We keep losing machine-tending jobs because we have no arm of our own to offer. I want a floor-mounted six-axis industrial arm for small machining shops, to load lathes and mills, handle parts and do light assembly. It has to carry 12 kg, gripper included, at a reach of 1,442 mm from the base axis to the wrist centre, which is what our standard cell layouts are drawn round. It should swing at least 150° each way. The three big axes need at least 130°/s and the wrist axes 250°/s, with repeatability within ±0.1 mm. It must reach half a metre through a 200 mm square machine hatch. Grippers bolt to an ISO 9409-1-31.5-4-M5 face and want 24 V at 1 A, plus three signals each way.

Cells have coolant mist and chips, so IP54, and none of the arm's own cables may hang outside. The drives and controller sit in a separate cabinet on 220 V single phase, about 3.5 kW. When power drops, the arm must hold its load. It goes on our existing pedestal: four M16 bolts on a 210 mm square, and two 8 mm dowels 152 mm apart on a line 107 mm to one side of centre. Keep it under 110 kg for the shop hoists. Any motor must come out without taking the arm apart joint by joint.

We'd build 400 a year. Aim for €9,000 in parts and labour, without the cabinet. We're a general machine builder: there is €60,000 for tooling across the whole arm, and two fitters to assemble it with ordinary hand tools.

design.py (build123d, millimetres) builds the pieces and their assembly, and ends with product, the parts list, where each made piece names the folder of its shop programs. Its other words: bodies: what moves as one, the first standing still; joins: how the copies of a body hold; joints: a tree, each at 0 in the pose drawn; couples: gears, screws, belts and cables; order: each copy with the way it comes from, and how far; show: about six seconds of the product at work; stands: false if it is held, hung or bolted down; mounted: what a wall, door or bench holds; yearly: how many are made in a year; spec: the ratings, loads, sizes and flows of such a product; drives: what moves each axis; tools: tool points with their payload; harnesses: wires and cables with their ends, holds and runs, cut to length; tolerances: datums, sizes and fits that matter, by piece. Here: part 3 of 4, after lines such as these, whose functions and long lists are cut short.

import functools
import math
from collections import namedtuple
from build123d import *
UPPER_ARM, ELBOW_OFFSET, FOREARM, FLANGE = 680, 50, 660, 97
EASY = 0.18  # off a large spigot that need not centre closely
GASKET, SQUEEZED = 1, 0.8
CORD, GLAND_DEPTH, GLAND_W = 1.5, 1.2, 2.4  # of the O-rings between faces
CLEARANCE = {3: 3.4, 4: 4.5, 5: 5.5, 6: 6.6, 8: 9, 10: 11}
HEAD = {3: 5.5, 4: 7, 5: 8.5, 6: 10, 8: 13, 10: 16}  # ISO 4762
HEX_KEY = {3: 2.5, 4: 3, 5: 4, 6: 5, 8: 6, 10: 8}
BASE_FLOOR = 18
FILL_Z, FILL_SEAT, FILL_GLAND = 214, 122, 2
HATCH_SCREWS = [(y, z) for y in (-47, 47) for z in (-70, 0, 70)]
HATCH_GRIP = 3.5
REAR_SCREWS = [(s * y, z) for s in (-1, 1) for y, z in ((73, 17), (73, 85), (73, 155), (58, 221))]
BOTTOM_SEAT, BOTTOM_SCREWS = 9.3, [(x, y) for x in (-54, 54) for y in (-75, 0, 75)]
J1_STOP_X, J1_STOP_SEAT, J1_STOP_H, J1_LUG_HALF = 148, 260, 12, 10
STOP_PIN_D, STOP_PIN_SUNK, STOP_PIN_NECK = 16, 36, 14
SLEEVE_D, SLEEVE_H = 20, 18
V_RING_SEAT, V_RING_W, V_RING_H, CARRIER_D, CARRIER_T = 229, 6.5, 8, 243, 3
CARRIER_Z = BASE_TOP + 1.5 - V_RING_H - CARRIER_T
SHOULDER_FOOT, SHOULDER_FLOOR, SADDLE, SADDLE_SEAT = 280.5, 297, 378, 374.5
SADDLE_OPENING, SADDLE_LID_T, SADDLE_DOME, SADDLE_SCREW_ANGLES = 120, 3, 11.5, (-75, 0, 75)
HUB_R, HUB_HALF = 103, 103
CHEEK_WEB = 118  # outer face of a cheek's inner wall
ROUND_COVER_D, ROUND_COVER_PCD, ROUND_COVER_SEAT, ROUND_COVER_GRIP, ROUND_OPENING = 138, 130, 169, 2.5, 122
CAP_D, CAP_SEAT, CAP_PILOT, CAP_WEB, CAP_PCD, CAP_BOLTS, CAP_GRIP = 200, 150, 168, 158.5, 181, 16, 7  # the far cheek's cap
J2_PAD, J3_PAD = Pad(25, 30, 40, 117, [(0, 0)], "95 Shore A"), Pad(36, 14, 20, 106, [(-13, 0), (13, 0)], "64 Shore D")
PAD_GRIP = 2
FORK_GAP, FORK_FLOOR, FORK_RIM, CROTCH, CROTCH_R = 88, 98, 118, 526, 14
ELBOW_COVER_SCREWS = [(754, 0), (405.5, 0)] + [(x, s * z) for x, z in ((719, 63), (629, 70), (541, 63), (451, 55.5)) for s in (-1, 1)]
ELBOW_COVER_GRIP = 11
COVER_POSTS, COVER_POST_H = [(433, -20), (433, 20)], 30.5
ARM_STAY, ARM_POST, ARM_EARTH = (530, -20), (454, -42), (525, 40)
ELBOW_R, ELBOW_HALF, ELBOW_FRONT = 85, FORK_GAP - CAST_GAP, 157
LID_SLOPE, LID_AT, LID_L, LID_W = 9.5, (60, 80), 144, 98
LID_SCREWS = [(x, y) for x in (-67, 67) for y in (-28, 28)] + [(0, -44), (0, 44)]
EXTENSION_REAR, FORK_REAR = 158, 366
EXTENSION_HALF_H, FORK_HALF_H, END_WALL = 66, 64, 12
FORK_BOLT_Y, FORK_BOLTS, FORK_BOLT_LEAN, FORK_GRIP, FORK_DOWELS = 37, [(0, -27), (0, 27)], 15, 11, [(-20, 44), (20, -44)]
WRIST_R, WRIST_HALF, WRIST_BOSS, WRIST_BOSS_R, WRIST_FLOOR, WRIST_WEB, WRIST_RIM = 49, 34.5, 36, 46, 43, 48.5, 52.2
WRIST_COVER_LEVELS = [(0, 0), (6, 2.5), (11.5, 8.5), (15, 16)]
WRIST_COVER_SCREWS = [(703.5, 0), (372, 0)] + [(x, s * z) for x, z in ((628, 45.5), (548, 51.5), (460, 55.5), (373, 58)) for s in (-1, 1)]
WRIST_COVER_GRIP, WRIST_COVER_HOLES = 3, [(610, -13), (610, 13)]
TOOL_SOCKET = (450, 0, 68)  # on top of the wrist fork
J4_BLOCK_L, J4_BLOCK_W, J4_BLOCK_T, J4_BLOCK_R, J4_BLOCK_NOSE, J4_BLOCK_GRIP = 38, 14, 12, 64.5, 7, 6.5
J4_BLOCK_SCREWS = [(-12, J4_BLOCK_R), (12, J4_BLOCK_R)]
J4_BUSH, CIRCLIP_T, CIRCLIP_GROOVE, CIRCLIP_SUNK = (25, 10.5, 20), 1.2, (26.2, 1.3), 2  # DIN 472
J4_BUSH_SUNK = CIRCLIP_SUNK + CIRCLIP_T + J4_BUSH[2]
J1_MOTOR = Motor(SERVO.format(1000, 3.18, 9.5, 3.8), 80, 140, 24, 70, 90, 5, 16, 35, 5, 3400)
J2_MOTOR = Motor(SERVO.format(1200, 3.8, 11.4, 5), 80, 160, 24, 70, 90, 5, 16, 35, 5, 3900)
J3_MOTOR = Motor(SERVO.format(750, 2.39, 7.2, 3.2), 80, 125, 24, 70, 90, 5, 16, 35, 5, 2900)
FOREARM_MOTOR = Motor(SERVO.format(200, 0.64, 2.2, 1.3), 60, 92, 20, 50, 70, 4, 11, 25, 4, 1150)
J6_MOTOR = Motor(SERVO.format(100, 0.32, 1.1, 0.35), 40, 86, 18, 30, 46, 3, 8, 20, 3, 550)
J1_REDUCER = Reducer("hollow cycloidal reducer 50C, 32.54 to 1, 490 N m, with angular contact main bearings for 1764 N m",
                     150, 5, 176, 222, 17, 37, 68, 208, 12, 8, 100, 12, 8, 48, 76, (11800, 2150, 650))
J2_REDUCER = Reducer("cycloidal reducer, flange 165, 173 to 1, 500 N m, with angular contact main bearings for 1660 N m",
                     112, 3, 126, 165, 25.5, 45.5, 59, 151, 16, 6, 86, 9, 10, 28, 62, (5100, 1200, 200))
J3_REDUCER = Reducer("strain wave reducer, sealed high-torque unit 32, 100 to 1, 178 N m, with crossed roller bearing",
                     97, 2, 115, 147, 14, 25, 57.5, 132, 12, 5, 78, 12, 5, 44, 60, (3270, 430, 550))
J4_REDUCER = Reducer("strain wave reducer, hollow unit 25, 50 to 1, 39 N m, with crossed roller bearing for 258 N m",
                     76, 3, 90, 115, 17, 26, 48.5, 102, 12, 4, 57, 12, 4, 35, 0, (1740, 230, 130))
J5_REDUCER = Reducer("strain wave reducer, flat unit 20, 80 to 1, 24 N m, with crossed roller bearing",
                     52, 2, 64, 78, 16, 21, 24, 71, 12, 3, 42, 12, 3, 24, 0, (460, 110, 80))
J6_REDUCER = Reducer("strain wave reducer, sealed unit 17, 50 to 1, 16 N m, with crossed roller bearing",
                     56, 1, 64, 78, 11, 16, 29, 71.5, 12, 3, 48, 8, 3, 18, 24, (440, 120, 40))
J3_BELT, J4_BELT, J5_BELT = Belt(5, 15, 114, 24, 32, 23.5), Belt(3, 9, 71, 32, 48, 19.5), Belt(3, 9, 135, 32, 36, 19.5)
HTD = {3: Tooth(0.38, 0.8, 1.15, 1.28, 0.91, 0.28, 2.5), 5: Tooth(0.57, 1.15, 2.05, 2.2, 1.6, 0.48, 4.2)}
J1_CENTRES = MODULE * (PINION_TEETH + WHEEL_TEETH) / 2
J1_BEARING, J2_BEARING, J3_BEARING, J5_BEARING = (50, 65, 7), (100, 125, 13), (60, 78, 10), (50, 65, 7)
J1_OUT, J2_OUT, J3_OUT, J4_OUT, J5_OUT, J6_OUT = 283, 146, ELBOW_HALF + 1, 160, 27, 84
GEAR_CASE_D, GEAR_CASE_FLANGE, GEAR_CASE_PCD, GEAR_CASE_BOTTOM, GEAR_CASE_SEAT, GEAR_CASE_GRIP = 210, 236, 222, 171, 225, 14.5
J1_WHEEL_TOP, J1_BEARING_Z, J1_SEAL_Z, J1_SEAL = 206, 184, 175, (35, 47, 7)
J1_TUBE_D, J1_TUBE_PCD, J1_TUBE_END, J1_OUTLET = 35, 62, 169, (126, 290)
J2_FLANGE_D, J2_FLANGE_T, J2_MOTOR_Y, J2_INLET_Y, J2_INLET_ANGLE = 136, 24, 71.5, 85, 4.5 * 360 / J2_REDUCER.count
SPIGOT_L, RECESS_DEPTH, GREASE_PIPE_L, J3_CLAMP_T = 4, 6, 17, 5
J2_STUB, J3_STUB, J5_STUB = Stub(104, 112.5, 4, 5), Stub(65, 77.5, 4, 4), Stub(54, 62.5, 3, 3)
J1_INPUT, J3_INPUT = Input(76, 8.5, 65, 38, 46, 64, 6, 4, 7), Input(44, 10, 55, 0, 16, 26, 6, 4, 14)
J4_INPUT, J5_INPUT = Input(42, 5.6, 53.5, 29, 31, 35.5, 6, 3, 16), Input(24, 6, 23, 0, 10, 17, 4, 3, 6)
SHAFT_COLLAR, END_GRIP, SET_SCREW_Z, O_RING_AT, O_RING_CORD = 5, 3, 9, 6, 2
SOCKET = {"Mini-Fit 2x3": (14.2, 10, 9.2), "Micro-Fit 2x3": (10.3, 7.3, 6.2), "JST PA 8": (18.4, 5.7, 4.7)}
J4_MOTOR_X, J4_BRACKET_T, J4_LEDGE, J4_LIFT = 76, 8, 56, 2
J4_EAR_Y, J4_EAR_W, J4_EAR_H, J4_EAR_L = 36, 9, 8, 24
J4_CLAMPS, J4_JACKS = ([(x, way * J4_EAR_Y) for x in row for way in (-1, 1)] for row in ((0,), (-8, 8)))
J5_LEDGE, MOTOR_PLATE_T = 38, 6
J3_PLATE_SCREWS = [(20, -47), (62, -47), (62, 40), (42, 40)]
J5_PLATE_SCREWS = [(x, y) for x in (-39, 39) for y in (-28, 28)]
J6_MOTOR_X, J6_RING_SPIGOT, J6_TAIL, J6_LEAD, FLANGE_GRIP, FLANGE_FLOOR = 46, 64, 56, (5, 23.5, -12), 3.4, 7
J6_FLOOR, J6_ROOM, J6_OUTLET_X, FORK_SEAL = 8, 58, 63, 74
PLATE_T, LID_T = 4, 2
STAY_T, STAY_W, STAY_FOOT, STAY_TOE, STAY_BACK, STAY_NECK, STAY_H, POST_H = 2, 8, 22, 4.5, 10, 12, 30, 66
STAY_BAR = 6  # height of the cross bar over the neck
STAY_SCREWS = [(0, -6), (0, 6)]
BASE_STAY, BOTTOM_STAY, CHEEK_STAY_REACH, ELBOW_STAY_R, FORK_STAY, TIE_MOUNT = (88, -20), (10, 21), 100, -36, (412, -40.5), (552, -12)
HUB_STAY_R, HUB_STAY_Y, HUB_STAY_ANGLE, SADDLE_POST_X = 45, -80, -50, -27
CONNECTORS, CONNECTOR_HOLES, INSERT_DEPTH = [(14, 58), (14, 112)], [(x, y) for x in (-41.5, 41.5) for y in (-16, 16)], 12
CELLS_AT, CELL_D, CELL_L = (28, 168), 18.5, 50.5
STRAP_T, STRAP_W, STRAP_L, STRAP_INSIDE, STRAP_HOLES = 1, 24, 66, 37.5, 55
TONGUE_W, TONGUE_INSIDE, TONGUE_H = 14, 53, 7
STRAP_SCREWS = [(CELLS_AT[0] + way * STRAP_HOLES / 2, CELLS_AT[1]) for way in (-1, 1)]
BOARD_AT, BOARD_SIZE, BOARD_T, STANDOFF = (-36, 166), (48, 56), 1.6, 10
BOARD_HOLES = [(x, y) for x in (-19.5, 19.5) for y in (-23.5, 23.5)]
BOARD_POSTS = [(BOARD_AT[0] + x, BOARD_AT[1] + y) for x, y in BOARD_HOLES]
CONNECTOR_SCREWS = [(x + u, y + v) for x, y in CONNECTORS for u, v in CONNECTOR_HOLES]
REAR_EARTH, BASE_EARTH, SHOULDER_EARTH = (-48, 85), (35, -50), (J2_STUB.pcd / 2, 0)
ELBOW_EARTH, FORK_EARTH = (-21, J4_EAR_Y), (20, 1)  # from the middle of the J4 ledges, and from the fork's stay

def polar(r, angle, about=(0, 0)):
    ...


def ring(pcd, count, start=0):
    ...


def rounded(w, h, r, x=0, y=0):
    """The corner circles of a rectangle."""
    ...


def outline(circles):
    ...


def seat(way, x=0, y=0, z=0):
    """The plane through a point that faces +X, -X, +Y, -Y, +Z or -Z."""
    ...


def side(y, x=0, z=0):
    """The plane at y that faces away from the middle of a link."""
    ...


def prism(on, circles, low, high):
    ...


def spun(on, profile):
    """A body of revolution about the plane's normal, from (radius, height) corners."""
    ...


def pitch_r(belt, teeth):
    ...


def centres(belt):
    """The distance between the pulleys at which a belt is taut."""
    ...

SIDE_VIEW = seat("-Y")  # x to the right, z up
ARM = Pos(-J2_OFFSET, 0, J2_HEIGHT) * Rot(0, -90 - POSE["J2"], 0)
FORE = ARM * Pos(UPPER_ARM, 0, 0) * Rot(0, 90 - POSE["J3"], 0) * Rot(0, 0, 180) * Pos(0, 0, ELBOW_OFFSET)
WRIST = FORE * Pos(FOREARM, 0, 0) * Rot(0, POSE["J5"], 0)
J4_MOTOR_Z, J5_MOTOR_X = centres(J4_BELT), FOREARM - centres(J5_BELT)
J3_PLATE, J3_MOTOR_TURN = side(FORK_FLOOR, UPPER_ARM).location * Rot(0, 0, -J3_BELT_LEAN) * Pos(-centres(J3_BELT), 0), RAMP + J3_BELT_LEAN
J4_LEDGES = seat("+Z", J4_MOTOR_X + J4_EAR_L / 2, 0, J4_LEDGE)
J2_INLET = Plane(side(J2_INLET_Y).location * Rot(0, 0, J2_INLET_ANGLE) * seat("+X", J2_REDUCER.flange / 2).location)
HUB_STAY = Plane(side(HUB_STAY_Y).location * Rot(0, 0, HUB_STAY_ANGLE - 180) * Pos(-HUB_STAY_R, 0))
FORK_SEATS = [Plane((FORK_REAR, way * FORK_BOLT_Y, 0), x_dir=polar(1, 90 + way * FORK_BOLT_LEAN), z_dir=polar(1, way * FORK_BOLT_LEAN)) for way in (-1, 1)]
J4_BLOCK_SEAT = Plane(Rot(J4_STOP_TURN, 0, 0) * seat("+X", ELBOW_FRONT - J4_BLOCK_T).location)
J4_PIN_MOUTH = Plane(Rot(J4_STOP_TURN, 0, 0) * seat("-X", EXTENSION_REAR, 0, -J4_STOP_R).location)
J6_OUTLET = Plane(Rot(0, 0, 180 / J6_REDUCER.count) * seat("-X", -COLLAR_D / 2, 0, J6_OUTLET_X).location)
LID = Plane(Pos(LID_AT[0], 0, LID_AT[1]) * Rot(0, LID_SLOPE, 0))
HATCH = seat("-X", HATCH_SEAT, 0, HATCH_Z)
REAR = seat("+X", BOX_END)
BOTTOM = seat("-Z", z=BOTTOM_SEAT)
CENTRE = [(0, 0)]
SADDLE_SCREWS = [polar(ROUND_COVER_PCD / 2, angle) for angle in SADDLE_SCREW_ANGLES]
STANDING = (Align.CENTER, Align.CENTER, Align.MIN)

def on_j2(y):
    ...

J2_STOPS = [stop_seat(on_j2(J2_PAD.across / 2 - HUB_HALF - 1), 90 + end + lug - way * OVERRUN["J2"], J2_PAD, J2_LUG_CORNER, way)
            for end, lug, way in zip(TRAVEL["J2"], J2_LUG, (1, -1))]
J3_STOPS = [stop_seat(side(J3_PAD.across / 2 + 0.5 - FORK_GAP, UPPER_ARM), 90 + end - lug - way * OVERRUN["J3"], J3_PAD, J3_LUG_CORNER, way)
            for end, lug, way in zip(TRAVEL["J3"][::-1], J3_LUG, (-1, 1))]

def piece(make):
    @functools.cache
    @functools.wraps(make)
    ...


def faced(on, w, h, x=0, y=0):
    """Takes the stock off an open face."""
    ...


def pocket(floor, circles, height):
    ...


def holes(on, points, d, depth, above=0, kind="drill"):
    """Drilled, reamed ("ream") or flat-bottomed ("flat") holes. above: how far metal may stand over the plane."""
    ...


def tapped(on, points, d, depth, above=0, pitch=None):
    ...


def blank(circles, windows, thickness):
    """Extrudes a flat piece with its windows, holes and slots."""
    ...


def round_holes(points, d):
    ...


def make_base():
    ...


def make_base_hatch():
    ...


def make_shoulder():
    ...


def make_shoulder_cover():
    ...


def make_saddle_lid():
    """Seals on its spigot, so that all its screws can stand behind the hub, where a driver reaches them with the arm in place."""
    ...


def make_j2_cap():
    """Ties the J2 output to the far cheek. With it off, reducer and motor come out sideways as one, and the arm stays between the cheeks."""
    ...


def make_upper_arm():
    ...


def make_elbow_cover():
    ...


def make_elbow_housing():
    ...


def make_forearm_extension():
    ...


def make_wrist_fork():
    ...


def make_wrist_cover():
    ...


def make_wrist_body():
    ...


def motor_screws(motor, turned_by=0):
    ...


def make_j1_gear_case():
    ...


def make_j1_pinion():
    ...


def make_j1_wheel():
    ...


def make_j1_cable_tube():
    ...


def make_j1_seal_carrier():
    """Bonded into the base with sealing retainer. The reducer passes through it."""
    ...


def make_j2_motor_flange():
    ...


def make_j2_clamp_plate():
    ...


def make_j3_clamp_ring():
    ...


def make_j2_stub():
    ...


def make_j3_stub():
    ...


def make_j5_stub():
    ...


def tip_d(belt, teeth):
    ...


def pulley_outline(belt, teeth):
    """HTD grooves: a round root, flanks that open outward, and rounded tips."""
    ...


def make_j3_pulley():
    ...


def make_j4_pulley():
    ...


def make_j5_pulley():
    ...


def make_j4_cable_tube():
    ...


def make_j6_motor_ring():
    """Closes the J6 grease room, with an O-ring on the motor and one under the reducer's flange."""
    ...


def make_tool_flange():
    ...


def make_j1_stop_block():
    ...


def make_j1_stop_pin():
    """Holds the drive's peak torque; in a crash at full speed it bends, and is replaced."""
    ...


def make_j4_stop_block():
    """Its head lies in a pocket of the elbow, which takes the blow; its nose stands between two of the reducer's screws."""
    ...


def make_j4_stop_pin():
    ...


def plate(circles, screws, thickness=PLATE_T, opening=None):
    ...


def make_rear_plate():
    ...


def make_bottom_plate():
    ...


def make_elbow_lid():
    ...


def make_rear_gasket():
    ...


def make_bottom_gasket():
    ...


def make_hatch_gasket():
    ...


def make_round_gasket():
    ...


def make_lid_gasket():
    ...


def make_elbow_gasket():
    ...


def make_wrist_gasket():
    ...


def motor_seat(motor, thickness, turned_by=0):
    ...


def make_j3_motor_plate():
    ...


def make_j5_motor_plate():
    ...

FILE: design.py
@piece
def make_j4_motor_bracket():
    """It stands on four jack screws, which tension the belt, and two screws draw it down on them."""
    foot, half_h, half_w = J4_MOTOR_Z - J4_LEDGE - J4_LIFT, FOREARM_MOTOR.side / 2 - 1, J4_EAR_Y + J4_EAR_W / 2
    with BuildPart() as bracket:
        Box(2 * half_h, 2 * half_w, J4_EAR_L, align=STANDING)
        faced(seat("-Z"), 2 * half_h, 2 * half_w)
        faced(Plane.XY.offset(J4_EAR_L), 2 * half_h, 2 * half_w)
        pocket(Plane.XY.offset(J4_BRACKET_T), rounded(2 * half_h + 18, 2 * (half_w - J4_EAR_W), 8.5), J4_EAR_L)  # room for the pulley
        top, under = seat("-X", foot - J4_EAR_H, 0, J4_EAR_L / 2), seat("+X", foot, 0, J4_EAR_L / 2)
        for on in (top, under):  # leaves the ears
            for way in (-1, 1):
                pocket(on, rounded(20, J4_EAR_L + 18, 8.5, way * (half_w - J4_EAR_W + 9)), 2 * half_h)
        holes(top, [at[::-1] for at in J4_CLAMPS], CLEARANCE[4], J4_EAR_H + 0.5)
        tapped(top, [at[::-1] for at in J4_JACKS], 4, J4_EAR_H + 1.5)
        motor_seat(FOREARM_MOTOR, J4_BRACKET_T)
    return bracket.part


@piece
def make_cheek_stay():
    x, y = polar(J2_STUB.pcd / 2, 30)
    return plate([(x, -y, 6), (80, -26, -20), (CHEEK_STAY_REACH, 0, 6), (80, 26, -20), (x, y, 6), (8, 0, -42)], [(x, -y), (x, y)], STAY_T)


def angle_stay(height):
    """An angle with a neck and a cross bar, to one of which the harness is tied."""
    with BuildPart() as stay:
        corner = (STAY_BACK - 2 * STAY_T, 2 * STAY_T)
        add(prism(SIDE_VIEW, [(-STAY_TOE, 0, 0), (*corner, 2 * STAY_T), (STAY_BACK, height, 0), (STAY_BACK - STAY_T, height, 0),
                              (*corner, -STAY_T), (-STAY_TOE, STAY_T, 0)], -STAY_FOOT / 2, STAY_FOOT / 2))
        with Locations(*[(STAY_BACK, way * (STAY_W / 2 + 5), height - STAY_BAR - STAY_NECK) for way in (-1, 1)]):
            Box(10, 10, STAY_NECK, align=STANDING, mode=Mode.SUBTRACT)
        with Locations(*STAY_SCREWS):
            Hole(CLEARANCE[4] / 2)
    return stay.part


@piece
def make_cable_stay():
    return angle_stay(STAY_H)


@piece
def make_cable_post():
    return angle_stay(POST_H)


@piece
def make_battery_strap():
    t, wall = STRAP_T, STRAP_INSIDE / 2
    foot, crown = (wall + 2 * t, 2 * t), (wall - t, CELL_D - t)
    over = [(STRAP_L / 2, 0, 0), (STRAP_L / 2, t, 0), (*foot, -t), (*crown, 2 * t)]
    under = [(*crown, -t), (*foot, 2 * t)]
    end, tip = TONGUE_INSIDE / 2, CELL_D - TONGUE_H
    tab = [(end, tip, 0), (end + t, tip, 0), (end - t, CELL_D - t, 2 * t), (end - t, CELL_D - t, -t)]  # keeps the cells in at each end
    with BuildPart() as strap:
        add(prism(SIDE_VIEW, over + [(-x, z, r) for x, z, r in (under + over)[::-1]] + under, -STRAP_W / 2, STRAP_W / 2))
        add(prism(seat("+X"), tab[1:3] + [(-y, z, r) for y, z, r in (tab[3:] + tab[:3])[::-1]] + tab[3:] + tab[:1], -TONGUE_W / 2, TONGUE_W / 2))
        with Locations((-STRAP_HOLES / 2, 0), (STRAP_HOLES / 2, 0)):
            Hole(CLEARANCE[4] / 2)
    return strap.part


@piece
def make_battery_board():
    with BuildPart() as board:
        blank(rounded(*BOARD_SIZE, 0), round_holes(BOARD_HOLES, 3.2), BOARD_T)
    return board.part


# ---- Bought units
def rod(d, low, high, x=0, y=0):
    return prism(Plane.XY, [(x, y, d / 2)], low, high)


def flange_t(motor):
    return max(5, 2 * motor.screw - 2)


def motor_sockets(motor):
    """Plug and mouth of the power socket and of the encoder socket. Those of J3 face the window behind the motor."""
    plugs = ("Mini-Fit 2x3" if motor.side > 60 else "Micro-Fit 2x3", "JST PA 8")
    if motor is J3_MOTOR:
        return [(plug, seat("-Z", 0, y, -motor.length)) for plug, y in zip(plugs, (-9, 9))]
    return [(plug, seat("+X", 0.3 * motor.side, y, motor.cap / 2 - motor.length)) for plug, y in zip(plugs, (-10.5, 8.5))]


@functools.cache
def servo_motor(motor):
    """Flange on z = 0, stator and brake behind it, encoder under the round cap."""
    body, corner = motor.cap - motor.length, motor.pcd / 2 ** 1.5 - HEAD[motor.screw] / 2 - 1
    with BuildPart() as case:
        add(prism(Plane.XY, rounded(motor.side, motor.side, motor.side / 10), body, 0))
        add([prism(Plane.XY, rounded(40, 40, HEAD[motor.screw] / 2 + 1, i * (corner + 20), j * (corner + 20)), body, -flange_t(motor))
             for i in (-1, 1) for j in (-1, 1)], mode=Mode.SUBTRACT)
        add([rod(motor.pilot, 0, 3), rod(0.56 * motor.side, -motor.length, body)])
        add([rod(CLEARANCE[motor.screw], -flange_t(motor), 0, *at) for at in motor_screws(motor)], mode=Mode.SUBTRACT)
        add([rod(motor.shaft + 4.4, -12, 3), rod(motor.side / 2 + 1, 0.7 * body - 1, -11)], mode=Mode.SUBTRACT)
        if motor is J6_MOTOR:  # it comes with leads
            add(prism(seat("+Z", *J6_LEAD), rounded(14, 9, 2, 0, -2), 0, 5))
        else:
            add(prism(seat("+X", 0, 0, body - motor.cap / 2), rounded(38, motor.cap - 4, 2), 0, 0.3 * motor.side))
            add([prism(mouth, rounded(*SOCKET[plug][:2], 0), -SOCKET[plug][2], 0) for plug, mouth in motor_sockets(motor)], mode=Mode.SUBTRACT)
    return case.part


def end_screw(motor):
    return 5 if motor.shaft > 12 else 3


@functools.cache
def servo_rotor(motor):
    """Magnet drum and shaft, with its key and tapped end."""
    with BuildPart() as rotor:
        add([rod(motor.side / 2, 0.7 * (motor.cap - motor.length), -12), rod(motor.shaft + 4, -12, SHAFT_COLLAR), rod(motor.shaft, SHAFT_COLLAR, motor.reach)])
        key = motor.key / 2
        add(prism(seat("+X"), [(0, SHAFT_COLLAR + 1 + key, key), (0, motor.reach - 2 - key, key)], 0, motor.shaft / 2 + 0.4 * motor.key))
        add(rod(end_screw(motor), motor.reach - 2.5 * end_screw(motor), motor.reach), mode=Mode.SUBTRACT)
    return rotor.part


def output_t(unit):
    return 1.75 * unit.out_screw + 3


@functools.cache
def reducer_case(unit):
    """The output face is z = 0 and the case lies behind it. The pilots are h7, in H7 bores."""
    with BuildPart() as case:
        add([rod(unit.body, -unit.top, -unit.proud), rod(unit.flange, -unit.seat, -unit.top), rod(J6_TAIL if unit is J6_REDUCER else unit.body, -unit.length, -unit.seat)])
        add([rod(CLEARANCE[unit.screw], -unit.seat, -unit.top, *at) for at in ring(unit.pcd, unit.count)], mode=Mode.SUBTRACT)
        add([rod(unit.out + 0.6, -output_t(unit) - 0.3, 0), rod(unit.shaft + 0.6, -unit.length, 0)], mode=Mode.SUBTRACT)
        if unit in (J1_REDUCER, J2_REDUCER):  # groove of the O-ring
            at = -unit.seat - O_RING_AT
            add(rod(unit.body + 2, at - 1.4, at + 1.4) - rod(unit.body - 1.6 * O_RING_CORD, at - 2, at + 2), mode=Mode.SUBTRACT)
        if unit is J3_REDUCER:
            add([rod(4, -unit.length, 8 - unit.length, ELBOW_STAY_R + x, y) for x, y in STAY_SCREWS], mode=Mode.SUBTRACT)
    return case.part


@functools.cache
def reducer_output(unit):
    with BuildPart() as disc:
        add(rod(unit.out, -output_t(unit), 0))
        add([rod(unit.out_screw, 3 - output_t(unit), 0, *at) for at in ring(unit.out_pcd, unit.out_count)], mode=Mode.SUBTRACT)
        add(rod(unit.shaft + 0.6, -output_t(unit), 0), mode=Mode.SUBTRACT)
        if unit.recess:
            add(rod(unit.recess, -RECESS_DEPTH, 0), mode=Mode.SUBTRACT)
    return disc.part


def reducer_input(unit, hub):
    """The input shaft, from the face on z = 0 that takes the wheel or pulley."""
    with BuildPart() as shaft:
        add([rod(unit.shaft, -hub.length, 0), rod(hub.d, -hub.collar, 0)])
        add([rod(hub.screw, -1.75 * hub.screw, 0, *at) for at in ring(hub.pcd, hub.count)] + [rod(hub.pilot, -2.5, 0)], mode=Mode.SUBTRACT)
        if hub.bore:
            add(rod(hub.bore, -hub.length, 0), mode=Mode.SUBTRACT)
    return shaft.part


def keyed_bore(motor, high):
    to = motor.shaft / 2 + 0.46 * motor.key
    add([rod(motor.shaft, 0, high), prism(Plane.XY, rounded(to, motor.key, 0, to / 2), 0, high)], mode=Mode.SUBTRACT)


def shaft_input(unit, motor, length):
    """An input gear or wave generator that is keyed and screwed to the motor's shaft."""
    with BuildPart() as hub:
        add(rod(unit.shaft, SHAFT_COLLAR, length))
        keyed_bore(motor, motor.reach + 0.5)
        add([rod(CLEARANCE[end_screw(motor)], 0, length), rod(HEAD[end_screw(motor)] + 1, motor.reach + END_GRIP, length + 1)], mode=Mode.SUBTRACT)
    return hub.part


@functools.cache
def motor_pulley(motor, belt):
    tips, low, high = tip_d(belt, belt.driver), belt.at - belt.width / 2 - 0.6, belt.at + belt.width / 2 + 0.6
    with BuildPart() as pulley:
        add(prism(Plane.XY, pulley_outline(belt, belt.driver), low, high))
        add([rod(motor.shaft + 12, SHAFT_COLLAR, low), rod(tips + 5, low - 0.9, low), rod(tips + 5, high, high + 0.9)])
        keyed_bore(motor, high + 1)
        add(prism(seat("+Y", z=SET_SCREW_Z), [(0, 0, 2)], 0, 20), mode=Mode.SUBTRACT)
    return pulley.part


def timing_belt(belt):
    """The motor's pulley turns about the origin, the driven one further along x."""
    tooth, span, small, large = HTD[belt.pitch], centres(belt), pitch_r(belt, belt.driver), pitch_r(belt, belt.driven)
    lean = math.asin((large - small) / span)
    wrap, run, length = small * (math.pi / 2 - lean), span * math.cos(lean), belt.pitch * belt.teeth

    def point(s, under):
        s %= length
        if s > length / 2:
            x, y = point(length - s, under)
            return x, -y
        if s > wrap + run:
            return polar(large - under, math.degrees((length / 2 - s) / large), (span, 0))
        return polar(max(s - wrap, 0), math.degrees(lean), polar(small - under, 180 - math.degrees(min(s, wrap) / small)))
    form = [(-1, 0), (-0.38, tooth.height), (0.38, tooth.height), (1, 0)]
    teeth = Wire.make_polygon([point(k * belt.pitch + u * tooth.radius, tooth.land + h) for k in range(belt.teeth) for u, h in form])
    with BuildPart() as loop:
        back = outline([(0, 0, small + tooth.back), (span, 0, large + tooth.back)])
        extrude(Pos(0, 0, belt.at - belt.width / 2) * Face(back, [teeth]), belt.width, dir=(0, 0, 1))
    return loop.part


def tube(outside, inside, length):
    with BuildPart() as ring_:
        Cylinder(outside / 2, length, align=STANDING)
        Hole(inside / 2)
    return ring_.part


def ball_track(bearing, play=0):
    return Pos(0, 0, bearing[2] / 2) * Solid.make_torus((bearing[0] + bearing[1]) / 4, bearing[2] / 4 + play)


def outer_ring(bearing):
    return tube(bearing[1], (bearing[0] + bearing[1]) / 2 + 0.1, bearing[2]) - ball_track(bearing, 0.1)


def inner_ring(bearing):
    return tube((bearing[0] + bearing[1]) / 2 - 0.1, bearing[0], bearing[2]) + ball_track(bearing)


def o_ring(inside, cord):
    with BuildPart() as seal:
        Torus((inside + cord) / 2, cord / 2)
    return seal.part


def hexagon(across, low, high):
    return prism(Plane.XY, [(*at, 0) for at in ring(across / math.cos(math.pi / 6), 6)], low, high)


@functools.cache
def cap_screw(d, length):
    r = HEAD[d] / 2
    with BuildPart() as screw:
        add(spun(Plane.XY, [(0.4 * d, -length), (d / 2, 0.1 * d - length), (d / 2, 0), (r, 0), (r, 0.9 * d), (r - 0.1 * d, d)]))
        add(hexagon(HEX_KEY[d], 0.45 * d, d), mode=Mode.SUBTRACT)
    return screw.part


def set_screw(d, length):
    with BuildPart() as screw:
        add(rod(d, -length, 0))
        add(hexagon(d / 2, -0.4 * d, 0), mode=Mode.SUBTRACT)
    return screw.part


def make_grease_plug():
    with BuildPart() as plug:
        add([rod(10, -8, 0), rod(14, 0, 3)])
        add(hexagon(5, -2, 3), mode=Mode.SUBTRACT)
    return plug.part


def make_grease_pipe():
    with BuildPart() as pipe:
        add([rod(10, -8, 0), rod(14, 0, GREASE_PIPE_L)])
        add([hexagon(5, -8, GREASE_PIPE_L), rod(10, GREASE_PIPE_L - 10, GREASE_PIPE_L)], mode=Mode.SUBTRACT)
    return pipe.part


def stop_pad(pad):
    with BuildPart() as buffer:
        add(prism(Plane.XY, rounded(pad.radial, pad.across, 2), 0, pad.thick))
        for at in pad.screws:
            add([rod(CLEARANCE[4], 0, pad.thick, *at), rod(HEAD[4] + 0.5, PAD_GRIP, pad.thick, *at)], mode=Mode.SUBTRACT)
    return buffer.part


def make_v_ring():
    """As fitted, stretched onto its seat, with its lip 0.3 into the face that it wipes."""
    section = [(-0.1, 0), (4.5, 0), (4, 4.5), (1.8, 4.5), (V_RING_W, V_RING_H - 0.6), (V_RING_W - 0.6, V_RING_H + 0.3), (-0.1, 5)]
    with BuildPart() as v_ring:
        with BuildSketch(Plane.XZ):
            Polygon(*[(V_RING_SEAT / 2 + r, z) for r, z in section], align=None)
        revolve(axis=Axis.Z)
    return v_ring.part


def make_circlip():
    r = CIRCLIP_GROOVE[0] / 2
    with BuildPart() as clip:
        with BuildSketch():
            Circle(r)
            with Locations((0, -0.6)):
                Circle(r - 2.1, mode=Mode.SUBTRACT)
            with Locations(*[polar(r - 2.4, angle) for angle in (-60, -120)]):  # lugs for the pliers
                Circle(2.1)
                Circle(1, mode=Mode.SUBTRACT)
            with Locations((0, -r)):
                Rectangle(7, 10, mode=Mode.SUBTRACT)
        extrude(amount=CIRCLIP_T)
    return clip.part


def make_connector_housing():
    with BuildPart() as housing:  # bulkhead housing, size 10 B
        add([prism(Plane.XY, rounded(93, 43, 4), 0, 4), prism(Plane.XY, rounded(72, 42, 5), 4, 24)])
        add([prism(seat("+Y", x, 0, 14), [(0, 0, 3)], -24, 24) for x in (-22, 22)])  # pins for the hood's levers
        add([prism(Plane.XY, rounded(60, 34, 2), 0, 24)] + [rod(CLEARANCE[4], 0, 4, x, y) for x, y in CONNECTOR_HOLES], mode=Mode.SUBTRACT)
    return housing.part


def make_connector_insert():
    with BuildPart() as insert:
        add(prism(Plane.XY, rounded(60, 34, 2), -INSERT_DEPTH, 13))
        with Locations((0, 0, 13)), GridLocations(7, 4.6, 7, 6):  # pins, since the live side is the cabinet's
            Cylinder(0.8, 8, align=STANDING)
    return insert.part


def make_tool_socket():
    with BuildPart() as socket:
        add([rod(16, -12, 0), hexagon(19, 0, 4), rod(14, 4, 9)])
        add([rod(1, 3, 9, *at) for at in ring(5.5, 7) + CENTRE], mode=Mode.SUBTRACT)
    return socket.part


def make_standoff():
    with BuildPart() as standoff:
        add(hexagon(5.5, 0, STANDOFF))
        Hole(1.5)
    return standoff.part


def make_cell():
    with BuildPart() as cell:
        Cylinder(CELL_D / 2, CELL_L)
        fillet(cell.edges().filter_by(GeomType.CIRCLE), 1)
    return cell.part


def make_tie_mount():
    with BuildPart() as mount:
        add([prism(Plane.XY, rounded(10, 22, 4, 0, 5), 0, 2), prism(Plane.XY, rounded(10, 7, 1, 0, 10), 2, 6)])
        add([rod(CLEARANCE[4], 0, 2), prism(Plane.XY, rounded(4, 8, 0, 0, 10), 2.5, 4.2)], mode=Mode.SUBTRACT)
    return mount.part


# ---- Places. Each has z along its axis, pointing the way the piece comes from.
def lift(place, z):
    return place * Pos(0, 0, z)


def turn(place, angle):
    return place * Rot(0, 0, angle)


def flip(place, z=0):
    return place * Pos(0, 0, z) * Rot(180, 0, 0)


def spread(place, points, z=0):
    return [place * Pos(x, y, z) for x, y in points]


def spot(place, x=0, y=0, z=0):
    return [round(v, 3) for v in (place * Pos(x, y, z)).position]


def heading(place, x=0, y=0, z=1):
    return [round(v, 6) for v in ((place * Pos(x, y, z)).position - place.position).normalized()]


def driven(motor_at, belt):
    """On the axis of a belt's driven pulley, turned into mesh."""
    return turn(motor_at * Pos(centres(belt), 0, 0), belt.teeth % 2 * 180 / belt.driven)


J1_AT, J2_AT, J2_CASE_AT = Pos(0, 0, J1_OUT), on_j2(J2_OUT).location, ARM * side(J2_OUT).location
J3_AT, J3_CASE_AT = ARM * side(J3_OUT, UPPER_ARM).location, turn(FORE * side(-J3_OUT, 0, -ELBOW_OFFSET).location, 150)
J4_AT = FORE * seat("+X", J4_OUT).location
J1_OUTPUT_AT, J4_CASE_AT = turn(J1_AT, 15), turn(J4_AT, 15)
J5_AT, J5_CASE_AT = WRIST * seat("+Y", 0, -J5_OUT).location, FORE * seat("+Y", FOREARM, -J5_OUT).location
J6_AT = WRIST * seat("+X", J6_OUT).location
J1_MOTOR_AT, J2_FLANGE_AT = Pos(0, J1_CENTRES, GEAR_CASE_BOTTOM), ARM * side(J2_MOTOR_Y).location
J1_ROTOR_AT, J2_MOTOR_AT = turn(J1_MOTOR_AT, 90), turn(J2_FLANGE_AT, -90)
J3_PLATE_AT = ARM * J3_PLATE
J4_MOTOR_AT = turn(FORE * seat("+X", J4_MOTOR_X, 0, J4_MOTOR_Z).location, -90)
J5_PLATE_AT = FORE * side(-J5_LEDGE, J5_MOTOR_X).location
J3_MOTOR_AT, J5_MOTOR_AT, J6_MOTOR_AT = turn(J3_PLATE_AT, 180 + J3_MOTOR_TURN), turn(J5_PLATE_AT, 180), WRIST * seat("+X", J6_MOTOR_X).location
J1_INPUT_AT = turn(seat("-Z", z=J1_WHEEL_TOP).location, 90)
J3_INPUT_AT = lift(driven(J3_PLATE_AT, J3_BELT), J3_OUT - 1 - FORK_FLOOR)
J4_INPUT_AT = flip(driven(J4_MOTOR_AT, J4_BELT), J4_OUT - 1 - J4_INPUT.length - J4_MOTOR_X)
J5_INPUT_AT = lift(driven(J5_PLATE_AT, J5_BELT), J5_OUT + J5_REDUCER.length + 0.5 - J5_LEDGE)
J2_CLAMP_AT, J2_STUB_AT = on_j2(CAP_WEB).location, on_j2(-CHEEK_WEB).location
J3_CLAMP_AT, J3_STUB_AT = ARM * side(FORK_FLOOR, UPPER_ARM).location, ARM * side(-FORK_FLOOR, UPPER_ARM).location
J5_STUB_AT = FORE * side(WRIST_FLOOR, FOREARM).location
J1_TUBE_AT, J4_TUBE_AT = Pos(0, 0, SHOULDER_FLOOR), FORE * seat("+X", EXTENSION_REAR + END_WALL).location
J1_BEARING_AT, J2_BEARING_AT = Pos(0, 0, J1_BEARING_Z), ARM * side(J2_BEARING[2] - HUB_HALF).location
J3_BEARING_AT, J5_BEARING_AT = ARM * side(J3_BEARING[2] - ELBOW_HALF, UPPER_ARM).location, WRIST * side(WRIST_HALF - J5_BEARING[2]).location
FORK_AT = FORE * seat("+X", FORK_REAR).location
J4_LEDGES_AT, J4_BLOCK_AT, J4_PIN_AT = (FORE * on.location for on in (J4_LEDGES, J4_BLOCK_SEAT, J4_PIN_MOUTH))
SET_SCREWS = [at * seat("+Y", 0, motor.shaft / 2 + 5, SET_SCREW_Z).location
              for at, motor in ((J3_PLATE_AT, J3_MOTOR), (J4_MOTOR_AT, FOREARM_MOTOR), (J5_PLATE_AT, FOREARM_MOTOR))]
J1_STOP_AT = Pos(J1_STOP_X, 0, J1_STOP_SEAT)
J2_PADS, J3_PADS = [on.location for on in J2_STOPS], [ARM * on.location for on in J3_STOPS]
SADDLE_AT = Pos(0, 0, SADDLE_SEAT)
# The inlets pass freely through the castings, and their taper threads seal in the gear case and in the motor flange
GREASE_PIPES = [side(GREASE_PIPE_L - FILL_SEAT, 0, FILL_Z).location, ARM * J2_INLET.location]
GREASE_PLUGS = [*[lift(at, GREASE_PIPE_L) for at in GREASE_PIPES], side(J1_OUTLET[0], 0, J1_OUTLET[1]).location, lift(J2_CLAMP_AT, 5)]
# Squeezed by a fifth: inside diameter as fitted, cord, body, place
O_RINGS = {
    "J1 case O-ring": (J1_REDUCER.body - 1.8 * O_RING_CORD, O_RING_CORD, "base", lift(J1_AT, -J1_REDUCER.seat - O_RING_AT)),
    "J1 motor O-ring": (J1_MOTOR.pilot + 1, CORD, "base", lift(J1_MOTOR_AT, GLAND_DEPTH / 2)),
    "J1 output O-ring": (J1_REDUCER.recess + 1, CORD, "shoulder", lift(J1_AT, GLAND_DEPTH / 2)),
    "J1 tube O-ring": (J1_TUBE_D + 1, CORD, "shoulder", lift(J1_TUBE_AT, -GLAND_DEPTH / 2)),
    "J2 case O-ring": (J2_REDUCER.body - 1.8 * O_RING_CORD, O_RING_CORD, "upper arm", lift(J2_CASE_AT, -J2_REDUCER.seat - O_RING_AT)),
    "J2 motor O-ring": (J2_MOTOR.pilot + 1, CORD, "upper arm", lift(J2_MOTOR_AT, GLAND_DEPTH / 2)),
    "J2 output O-ring": (J2_REDUCER.recess - GLAND_DEPTH - CORD, CORD, "shoulder", lift(J2_AT, -SPIGOT_L - CORD / 2)),
    "J1 inlet O-ring": (14 + GLAND_DEPTH - CORD, CORD, "base", lift(GREASE_PIPES[0], GREASE_PIPE_L - FILL_GLAND - GLAND_W / 2)),
    "Saddle O-ring": (SADDLE_OPENING - EASY + GLAND_DEPTH - CORD, CORD, "shoulder", lift(SADDLE_AT, -GLAND_W / 2)),
    "Fork O-ring": (FORK_SEAL + 1, CORD, "forearm", lift(FORK_AT, -GLAND_DEPTH / 2)),
    "J6 motor O-ring": (J6_MOTOR.pilot + 1, CORD, "wrist", lift(J6_MOTOR_AT, GLAND_DEPTH / 2)),
    "J6 case O-ring": (J6_ROOM + 1, CORD, "wrist", lift(J6_AT, -J6_REDUCER.seat - GLAND_DEPTH / 2)),
    "J6 output O-ring": (J6_REDUCER.recess - GLAND_DEPTH - CORD, CORD, "flange", lift(J6_AT, -SPIGOT_L - CORD / 2))}

# Covers lie on their squeezed gaskets; the far ones are the same pieces as the near ones
REAR_AT, BOTTOM_AT, HATCH_AT, LID_AT = (lift(at, SQUEEZED) for at in (REAR.location, BOTTOM.location, HATCH.location, FORE * LID.location))
SHOULDER_COVERS = [on_j2(way * (ROUND_COVER_SEAT + SQUEEZED)).location for way in (-1, 1)]
ELBOW_COVERS = [ARM * side(way * (FORK_RIM + SQUEEZED)).location for way in (-1, 1)]
WRIST_COVERS = [FORE * side(way * (WRIST_RIM + SQUEEZED)).location for way in (1, -1)]
UNDER = Pos(0, 0, -(GASKET + SQUEEZED) / 2)

CONNECTORS_AT = spread(REAR_AT, CONNECTORS, PLATE_T)
STRAP_AT, BOARD_PLACE = REAR_AT * Pos(*CELLS_AT) * Rot(0, 180, 0), REAR_AT * Pos(*BOARD_AT, -STANDOFF) * Rot(0, 180, 0)
CELLS = [STRAP_AT * Pos(way * (STRAP_INSIDE - CELL_D) / 2, 0, CELL_D / 2) * Rot(-90, 0, 0) for way in (-1, 1)]
CHEEK_STAY_AT = turn(lift(J2_STUB_AT, J2_STUB.flange), -60)
POSTS = [J1_TUBE_AT * Pos(SADDLE_POST_X, 0, 3), turn(flip(ARM * side(-FORK_FLOOR, *ARM_POST).location, STAY_T), -90)]
STAYS = [turn(ARM * side(-FORK_FLOOR, *ARM_STAY).location, 90), flip(J3_CASE_AT * Pos(ELBOW_STAY_R, 0), -J3_REDUCER.length),
         turn(flip(FORE * side(J5_LEDGE, *FORK_STAY).location, STAY_T), 90), turn(Pos(*BASE_STAY, BASE_FLOOR), 90),
         turn(flip(BOTTOM_AT * Pos(*BOTTOM_STAY)), 90), ARM * HUB_STAY.location]
TIE_MOUNT_AT = FORE * side(WRIST_FLOOR, *TIE_MOUNT).location
EARTHS = [flip(REAR_AT * Pos(*REAR_EARTH)), seat("-Z", *BASE_EARTH, GEAR_CASE_BOTTOM).location, J2_STUB_AT * Pos(*SHOULDER_EARTH, J2_STUB.flange),
          ARM * side(-FORK_FLOOR, *ARM_EARTH).location, J4_LEDGES_AT * Pos(*ELBOW_EARTH), FORE * side(J5_LEDGE, *FORK_STAY).location * Pos(*FORK_EARTH)]
# Set screws, with sealing thread lock; the blanking screws shut the open threads for a dress pack, and the grease ports of J6: size, length, body, places
BLANKS = {
    "Elbow blanking screw": (5, 5, "upper arm", [at for cover in ELBOW_COVERS for at in spread(cover, COVER_POSTS, COVER_POST_H - 0.5)]),
    "Wrist blanking screw": (4, 4, "forearm", [at for cover in WRIST_COVERS for at in spread(cover, WRIST_COVER_HOLES, WRIST_COVER_LEVELS[-1][0])]),
    "Flange blanking screw": (6, 6, "flange", [lift(J6_AT, FLANGE_FLOOR)]),
    "J6 outlet screw": (4, 5, "wrist", [lift(lift(J6_AT, -J6_OUT) * J6_OUTLET.location, -0.5)])}
GRUBS = BLANKS | {"J4 jack screw": (4, 10, "elbow", spread(J4_LEDGES_AT, J4_JACKS, 10))}


def case_screws(at, unit):
    return spread(at, ring(unit.pcd, unit.count), -unit.top)


def output_screws(at, unit, grip):
    return spread(at, ring(unit.out_pcd, unit.out_count), grip)

def flange_screws(at, motor):
    return spread(flip(at, -flange_t(motor)), motor_screws(motor))


def input_screws(at, hub):
    return spread(at, ring(hub.pcd, hub.count), hub.grip)


def stub_screws(at, stub):
    return spread(at, ring(stub.pcd, 6, 30), stub.flange)


# Socket cap screws, all set with thread lock, which also seals the threads that go through: size, length, body, places
SCREWS = {
    "Gear case screw": (6, 25, "base", spread(Pos(), ring(GEAR_CASE_PCD, 12, 15), GEAR_CASE_SEAT + GEAR_CASE_GRIP)),
    "J1 case screw": (8, 35, "base", case_screws(J1_AT, J1_REDUCER)),
    "J1 motor screw": (5, 20, "base", flange_screws(J1_MOTOR_AT, J1_MOTOR)),
    "J1 pinion screw": (5, 12, "J1 rotor", [lift(J1_MOTOR_AT, J1_MOTOR.reach + END_GRIP)]),
    "J1 wheel screw": (4, 12, "J1 input", input_screws(J1_INPUT_AT, J1_INPUT)),
    "J1 output screw": (8, 25, "shoulder", output_screws(J1_OUTPUT_AT, J1_REDUCER, SHOULDER_FLOOR - J1_OUT)),
    "J1 tube screw": (4, 10, "shoulder", spread(J1_TUBE_AT, ring(J1_TUBE_PCD, 4, 45), 3)),
    "J2 case screw": (6, 55, "upper arm", case_screws(J2_CASE_AT, J2_REDUCER)),
    "J2 motor screw": (5, 16, "upper arm", flange_screws(J2_MOTOR_AT, J2_MOTOR)),
    "J2 gear screw": (5, 12, "J2 rotor", [lift(J2_MOTOR_AT, J2_MOTOR.reach + END_GRIP)]),
    "J2 output screw": (10, 30, "shoulder", output_screws(J2_CLAMP_AT, J2_REDUCER, 5)),
    "J2 stub screw": (4, 12, "shoulder", [lift(at, STAY_T * (k > 3)) for k, at in enumerate(stub_screws(J2_STUB_AT, J2_STUB))]),
    "J2 cap screw": (6, 20, "shoulder", spread(on_j2(CAP_SEAT).location, ring(CAP_PCD, CAP_BOLTS), CAP_GRIP)),
    "J2 pad screw": (4, 8, "shoulder", [at for pad in J2_PADS for at in spread(pad, J2_PAD.screws, PAD_GRIP)]),
    "J3 case screw": (5, 20, "elbow", case_screws(J3_CASE_AT, J3_REDUCER)),
    "J3 motor screw": (5, 14, "upper arm", flange_screws(J3_MOTOR_AT, J3_MOTOR)),
    "J3 plate screw": (4, 12, "upper arm", spread(J3_PLATE_AT, J3_PLATE_SCREWS, MOTOR_PLATE_T)),
    "J3 pulley screw": (4, 20, "J3 input", input_screws(J3_INPUT_AT, J3_INPUT)),
    "J3 output screw": (5, 25, "upper arm", output_screws(J3_CLAMP_AT, J3_REDUCER, J3_CLAMP_T)),
    "J3 stub screw": (4, 10, "upper arm", stub_screws(J3_STUB_AT, J3_STUB)),
    "J3 pad screw": (4, 8, "upper arm", [at for pad in J3_PADS for at in spread(pad, J3_PAD.screws, PAD_GRIP)]),
    "J4 stop screw": (5, 16, "elbow", spread(J4_BLOCK_AT, J4_BLOCK_SCREWS, J4_BLOCK_GRIP)),
    "J4 case screw": (4, 16, "elbow", case_screws(J4_CASE_AT, J4_REDUCER)),
    "J4 motor screw": (4, 12, "elbow", flange_screws(J4_MOTOR_AT, FOREARM_MOTOR)),
    "J4 bracket screw": (4, 16, "elbow", spread(J4_LEDGES_AT, J4_CLAMPS, J4_LIFT + J4_EAR_H)),
    "J4 pulley screw": (3, 20, "J4 input", input_screws(J4_INPUT_AT, J4_INPUT)),
    "J4 output screw": (4, 20, "forearm", output_screws(J4_TUBE_AT, J4_REDUCER, 4)),
    "Fork screw": (8, 25, "forearm", [at for on in FORK_SEATS for at in spread(FORE * on.location, FORK_BOLTS, FORK_GRIP)]),
    "J5 case screw": (3, 10, "forearm", spread(flip(J5_CASE_AT, -J5_REDUCER.seat), ring(J5_REDUCER.pcd, J5_REDUCER.count))),
    "J5 motor screw": (4, 12, "forearm", flange_screws(J5_MOTOR_AT, FOREARM_MOTOR)),
    "J5 plate screw": (4, 12, "forearm", spread(J5_PLATE_AT, J5_PLATE_SCREWS, MOTOR_PLATE_T)),
    "J5 pulley screw": (3, 10, "J5 input", input_screws(J5_INPUT_AT, J5_INPUT)),
    "J5 output screw": (3, 8, "wrist", output_screws(J5_AT, J5_REDUCER, 3.5)),
    "J5 stub screw": (3, 8, "forearm", stub_screws(J5_STUB_AT, J5_STUB)),
    "J6 case screw": (3, 20, "wrist", case_screws(J6_AT, J6_REDUCER)),
    "J6 motor screw": (3, 10, "wrist", flange_screws(J6_MOTOR_AT, J6_MOTOR)),
    "J6 generator screw": (3, 8, "J6 rotor", [lift(J6_MOTOR_AT, J6_MOTOR.reach + END_GRIP)]),
    "J6 output screw": (3, 8, "flange", output_screws(J6_AT, J6_REDUCER, FLANGE_GRIP)),
    "Hatch screw": (4, 10, "base", spread(HATCH_AT, HATCH_SCREWS, HATCH_GRIP)),
    "Rear plate screw": (4, 12, "base", spread(REAR_AT, REAR_SCREWS, PLATE_T)),
    "Bottom plate screw": (4, 10, "base", spread(BOTTOM_AT, BOTTOM_SCREWS, PLATE_T)),
    "Connector screw": (4, 8, "base", spread(REAR_AT, CONNECTOR_SCREWS, PLATE_T + 4)),
    "Strap screw": (4, 5, "base", [flip(at, -STRAP_T) for at in spread(REAR_AT, STRAP_SCREWS)]),
    "Rear earth screw": (4, 5, "base", [lift(EARTHS[0], 1)]),
    "Base earth screw": (4, 8, "base", [lift(EARTHS[1], 1)]),
    "Shoulder earth screw": (4, 12, "shoulder", [lift(EARTHS[2], 1)]),
    "Arm earth screw": (4, 6, "upper arm", [lift(EARTHS[3], 1)]),
    "Elbow earth screw": (4, 8, "elbow", [lift(EARTHS[4], 1)]),
    "Fork earth screw": (4, 8, "forearm", [lift(EARTHS[5], 1)]),
    "Standoff screw": (3, 8, "base", spread(REAR_AT, BOARD_POSTS, PLATE_T)),
    "Board screw": (3, 6, "base", spread(BOARD_PLACE, BOARD_HOLES, BOARD_T)),
    "Bottom stay screw": (4, 6, "base", spread(STAYS[4], STAY_SCREWS, STAY_T)),
    "Saddle post screw": (4, 12, "shoulder", spread(POSTS[0], STAY_SCREWS, STAY_T)),
    "Hub stay screw": (4, 10, "upper arm", spread(STAYS[5], STAY_SCREWS, STAY_T)),
    "Arm post screw": (4, 8, "upper arm", spread(flip(POSTS[1]), STAY_SCREWS)),
    "Tie mount screw": (4, 8, "forearm", [lift(TIE_MOUNT_AT, 2)]),
    "Arm stay screw": (4, 8, "upper arm", spread(STAYS[0], STAY_SCREWS, STAY_T)),
    "Elbow stay screw": (4, 8, "elbow", spread(STAYS[1], STAY_SCREWS, STAY_T)),
    "Fork stay screw": (4, 8, "forearm", spread(flip(STAYS[2]), STAY_SCREWS)),
    "Base stay screw": (4, 8, "base", spread(STAYS[3], STAY_SCREWS, STAY_T)),
    "Saddle lid screw": (4, 10, "shoulder", spread(SADDLE_AT, SADDLE_SCREWS, SADDLE_LID_T)),
    "Elbow lid screw": (4, 10, "elbow", spread(LID_AT, LID_SCREWS, LID_T)),
    "Shoulder cover screw": (4, 10, "shoulder", [at for cover in SHOULDER_COVERS for at in spread(cover, ring(ROUND_COVER_PCD, 4), ROUND_COVER_GRIP)]),
    "Elbow cover screw": (4, 20, "upper arm", [at for cover in ELBOW_COVERS for at in spread(cover, ELBOW_COVER_SCREWS, ELBOW_COVER_GRIP)]),
    "Wrist cover screw": (4, 10, "forearm", [at for cover in WRIST_COVERS for at in spread(cover, WRIST_COVER_SCREWS, WRIST_COVER_GRIP)]),
}


def screws(name):
    d, length, _, places = SCREWS[name]
    return [at * cap_screw(d, length) for at in places]


def set_screws(name):
    d, length, _, places = GRUBS[name]
    return each(places, set_screw(d, length))


def seal(name):
    inside, cord, _, place = O_RINGS[name]
    return place * o_ring(inside, cord)


def each(places, part):
    return [at * part for at in places]


if __name__ == "__main__":
    assembly = Compound(children=[
        Pos() * make_base(),  # Base-1
        Pos() * make_base_hatch(),  # Base hatch-1
        HATCH_AT * UNDER * make_hatch_gasket(),  # Hatch gasket-1
        REAR_AT * make_rear_plate(),  # Rear plate-1
        REAR_AT * UNDER * make_rear_gasket(),  # Rear gasket-1
        BOTTOM_AT * make_bottom_plate(),  # Bottom plate-1
        BOTTOM_AT * UNDER * make_bottom_gasket(),  # Bottom gasket-1
        *each(CONNECTORS_AT, make_connector_housing()),  # Connector housing
        *each(CONNECTORS_AT, make_connector_insert()),  # Connector insert
        STRAP_AT * make_battery_strap(),  # Battery strap-1
        *each(CELLS, make_cell()),  # Encoder cell
        BOARD_PLACE * make_battery_board(),  # Battery board-1
        *each(spread(REAR_AT, BOARD_POSTS, -STANDOFF), make_standoff()),  # Standoff
        J1_STOP_AT * make_j1_stop_block(),  # J1 stop block-1
        J1_STOP_AT * make_j1_stop_pin(),  # J1 stop pin-1
        lift(J1_STOP_AT, J1_STOP_H) * tube(SLEEVE_D, STOP_PIN_NECK - 0.4, SLEEVE_H),  # J1 stop sleeve-1
        Pos() * make_j1_gear_case(),  # J1 gear case-1
        Pos(0, 0, J1_SEAL_Z) * tube(J1_SEAL[1], J1_SEAL[0] - 0.4, J1_SEAL[2]),  # J1 shaft seal-1
        J1_BEARING_AT * outer_ring(J1_BEARING),  # J1 bearing outer ring-1
        J1_BEARING_AT * inner_ring(J1_BEARING),  # J1 bearing inner ring-1
        J1_MOTOR_AT * servo_motor(J1_MOTOR),  # J1 motor-1
        J1_ROTOR_AT * servo_rotor(J1_MOTOR),  # J1 rotor-1
        J1_ROTOR_AT * make_j1_pinion(),  # J1 pinion-1
        lift(J1_ROTOR_AT, J1_MOTOR.reach + 1) * tube(21, 5.3, 2),  # J1 pinion washer-1
        J1_INPUT_AT * make_j1_wheel(),  # J1 wheel-1
        J1_INPUT_AT * reducer_input(J1_REDUCER, J1_INPUT),  # J1 reducer input-1
        J1_AT * reducer_case(J1_REDUCER),  # J1 reducer case-1
        J1_OUTPUT_AT * reducer_output(J1_REDUCER),  # J1 reducer output-1
        seal("J1 case O-ring"),  # J1 case O-ring-1
        seal("J1 motor O-ring"),  # J1 motor O-ring-1
        seal("J1 output O-ring"),  # J1 output O-ring-1
        seal("J1 tube O-ring"),  # J1 tube O-ring-1
        seal("J1 inlet O-ring"),  # J1 inlet O-ring-1
        Pos(0, 0, CARRIER_Z) * make_j1_seal_carrier(),  # J1 seal carrier-1
        Pos(0, 0, CARRIER_Z + CARRIER_T) * make_v_ring(),  # J1 V-ring-1
        J1_TUBE_AT * make_j1_cable_tube(),  # J1 cable tube-1
        Pos() * make_shoulder(),  # Shoulder-1
        *each(SHOULDER_COVERS, make_shoulder_cover()),  # Shoulder cover
        SADDLE_AT * make_saddle_lid(),  # Saddle lid-1
        seal("Saddle O-ring"),  # Saddle O-ring-1
        *each(SHOULDER_COVERS, UNDER * make_round_gasket()),  # Round gasket
        lift(J2_AT, -J2_OUT) * make_j2_cap(),  # J2 cap-1
        J2_CLAMP_AT * make_j2_clamp_plate(),  # J2 clamp plate-1
        J2_STUB_AT * make_j2_stub(),  # J2 stub-1
        CHEEK_STAY_AT * make_cheek_stay(),  # Cheek stay-1
        J2_BEARING_AT * outer_ring(J2_BEARING),  # J2 bearing outer ring-1
        J2_BEARING_AT * inner_ring(J2_BEARING),  # J2 bearing inner ring-1
        J2_CASE_AT * reducer_case(J2_REDUCER),  # J2 reducer case-1
        J2_AT * reducer_output(J2_REDUCER),  # J2 reducer output-1
        J2_MOTOR_AT * shaft_input(J2_REDUCER, J2_MOTOR, 62),  # J2 reducer input-1
        seal("J2 case O-ring"),  # J2 case O-ring-1
        seal("J2 motor O-ring"),  # J2 motor O-ring-1
        seal("J2 output O-ring"),  # J2 output O-ring-1
        J2_FLANGE_AT * make_j2_motor_flange(),  # J2 motor flange-1
        J2_MOTOR_AT * servo_motor(J2_MOTOR),  # J2 motor-1
        J2_MOTOR_AT * servo_rotor(J2_MOTOR),  # J2 rotor-1
        ARM * make_upper_arm(),  # Upper arm-1
        *each(ELBOW_COVERS, make_elbow_cover()),  # Elbow cover
        *each(ELBOW_COVERS, UNDER * make_elbow_gasket()),  # Elbow gasket
        J3_MOTOR_AT * servo_motor(J3_MOTOR),  # J3 motor-1
        J3_PLATE_AT * servo_rotor(J3_MOTOR),  # J3 rotor-1
        J3_PLATE_AT * make_j3_motor_plate(),  # J3 motor plate-1
        J3_PLATE_AT * motor_pulley(J3_MOTOR, J3_BELT),  # J3 motor pulley-1
        J3_PLATE_AT * timing_belt(J3_BELT),  # J3 belt-1
        J3_INPUT_AT * make_j3_pulley(),  # J3 pulley-1
        J3_INPUT_AT * reducer_input(J3_REDUCER, J3_INPUT),  # J3 reducer input-1
        J3_CASE_AT * reducer_case(J3_REDUCER),  # J3 reducer case-1
        J3_AT * reducer_output(J3_REDUCER),  # J3 reducer output-1
        J3_CLAMP_AT * make_j3_clamp_ring(),  # J3 clamp ring-1
        J3_STUB_AT * make_j3_stub(),  # J3 stub-1
        J3_BEARING_AT * outer_ring(J3_BEARING),  # J3 bearing outer ring-1
        J3_BEARING_AT * inner_ring(J3_BEARING),  # J3 bearing inner ring-1
        FORE * make_elbow_housing(),  # Elbow housing-1
        LID_AT * make_elbow_lid(),  # Elbow lid-1
        LID_AT * UNDER * make_lid_gasket(),  # Lid gasket-1
        J4_MOTOR_AT * servo_motor(FOREARM_MOTOR),  # J4 motor-1
        J4_MOTOR_AT * servo_rotor(FOREARM_MOTOR),  # J4 rotor-1
        J4_MOTOR_AT * make_j4_motor_bracket(),  # J4 motor bracket-1
        J4_MOTOR_AT * motor_pulley(FOREARM_MOTOR, J4_BELT),  # J4 motor pulley-1
        J4_MOTOR_AT * timing_belt(J4_BELT),  # J4 belt-1
        J4_INPUT_AT * make_j4_pulley(),  # J4 pulley-1
        J4_INPUT_AT * reducer_input(J4_REDUCER, J4_INPUT),  # J4 reducer input-1
        J4_CASE_AT * reducer_case(J4_REDUCER),  # J4 reducer case-1
        J4_AT * reducer_output(J4_REDUCER),  # J4 reducer output-1
        J4_TUBE_AT * make_j4_cable_tube(),  # J4 cable tube-1
        FORE * make_forearm_extension(),  # Forearm extension-1
        J4_BLOCK_AT * make_j4_stop_block(),  # J4 stop block-1
        J4_PIN_AT * make_j4_stop_pin(),  # J4 stop pin-1
        lift(J4_PIN_AT, -J4_BUSH_SUNK) * tube(*J4_BUSH),  # J4 stop bush-1
        lift(J4_PIN_AT, -CIRCLIP_SUNK - CIRCLIP_T) * make_circlip(),  # J4 stop circlip-1
        seal("Fork O-ring"),  # Fork O-ring-1
        *each(spread(FORK_AT, FORK_DOWELS, -8), rod(6, 0, 16)),  # Fork dowel
        FORE * make_wrist_fork(),  # Wrist fork-1
        *each(WRIST_COVERS, make_wrist_cover()),  # Wrist cover
        *each(WRIST_COVERS, UNDER * make_wrist_gasket()),  # Wrist gasket
        FORE * Pos(*TOOL_SOCKET) * make_tool_socket(),  # Tool socket-1
        TIE_MOUNT_AT * make_tie_mount(),  # Tie mount-1
        J5_MOTOR_AT * servo_motor(FOREARM_MOTOR),  # J5 motor-1
        J5_PLATE_AT * servo_rotor(FOREARM_MOTOR),  # J5 rotor-1
        J5_PLATE_AT * make_j5_motor_plate(),  # J5 motor plate-1
        J5_PLATE_AT * motor_pulley(FOREARM_MOTOR, J5_BELT),  # J5 motor pulley-1
        J5_PLATE_AT * timing_belt(J5_BELT),  # J5 belt-1
        J5_INPUT_AT * make_j5_pulley(),  # J5 pulley-1
        J5_INPUT_AT * reducer_input(J5_REDUCER, J5_INPUT),  # J5 reducer input-1
        J5_CASE_AT * reducer_case(J5_REDUCER),  # J5 reducer case-1
        J5_AT * reducer_output(J5_REDUCER),  # J5 reducer output-1
        J5_STUB_AT * make_j5_stub(),  # J5 stub-1
        J5_BEARING_AT * outer_ring(J5_BEARING),  # J5 bearing outer ring-1
        J5_BEARING_AT * inner_ring(J5_BEARING),  # J5 bearing inner ring-1
        WRIST * make_wrist_body(),  # Wrist body-1
        lift(J6_AT, -J6_OUT) * make_j6_motor_ring(),  # J6 motor ring-1
        J6_MOTOR_AT * servo_motor(J6_MOTOR),  # J6 motor-1
        J6_MOTOR_AT * servo_rotor(J6_MOTOR),  # J6 rotor-1
        J6_MOTOR_AT * shaft_input(J6_REDUCER, J6_MOTOR, 31),  # J6 reducer input-1
        J6_AT * reducer_case(J6_REDUCER),  # J6 reducer case-1
        J6_AT * reducer_output(J6_REDUCER),  # J6 reducer output-1
        J6_AT * make_tool_flange(),  # Tool flange-1
        seal("J6 motor O-ring"),  # J6 motor O-ring-1
        seal("J6 case O-ring"),  # J6 case O-ring-1
        seal("J6 output O-ring"),  # J6 output O-ring-1
        *each(J2_PADS, stop_pad(J2_PAD)),  # J2 stop pad
        *each(J3_PADS, stop_pad(J3_PAD)),  # J3 stop pad
        *each(GREASE_PIPES, make_grease_pipe()),  # Grease pipe
        *each(GREASE_PLUGS, make_grease_plug()),  # Grease plug
        *each(POSTS, make_cable_post()),  # Cable post
        *each(STAYS, make_cable_stay()),  # Cable stay
        *each(SET_SCREWS, set_screw(4, 5)),  # Pulley set screw
        *set_screws("Elbow blanking screw"),  # Elbow blanking screw
        *set_screws("Wrist blanking screw"),  # Wrist blanking screw
        *set_screws("Flange blanking screw"),  # Flange blanking screw
        *set_screws("J4 jack screw"),  # J4 jack screw
        *set_screws("J6 outlet screw"),  # J6 outlet screw
        *screws("Gear case screw"),  # Gear case screw
        *screws("J1 case screw"),  # J1 case screw
        *screws("J1 motor screw"),  # J1 motor screw
        *screws("J1 pinion screw"),  # J1 pinion screw
        *screws("J1 wheel screw"),  # J1 wheel screw
        *screws("J1 output screw"),  # J1 output screw
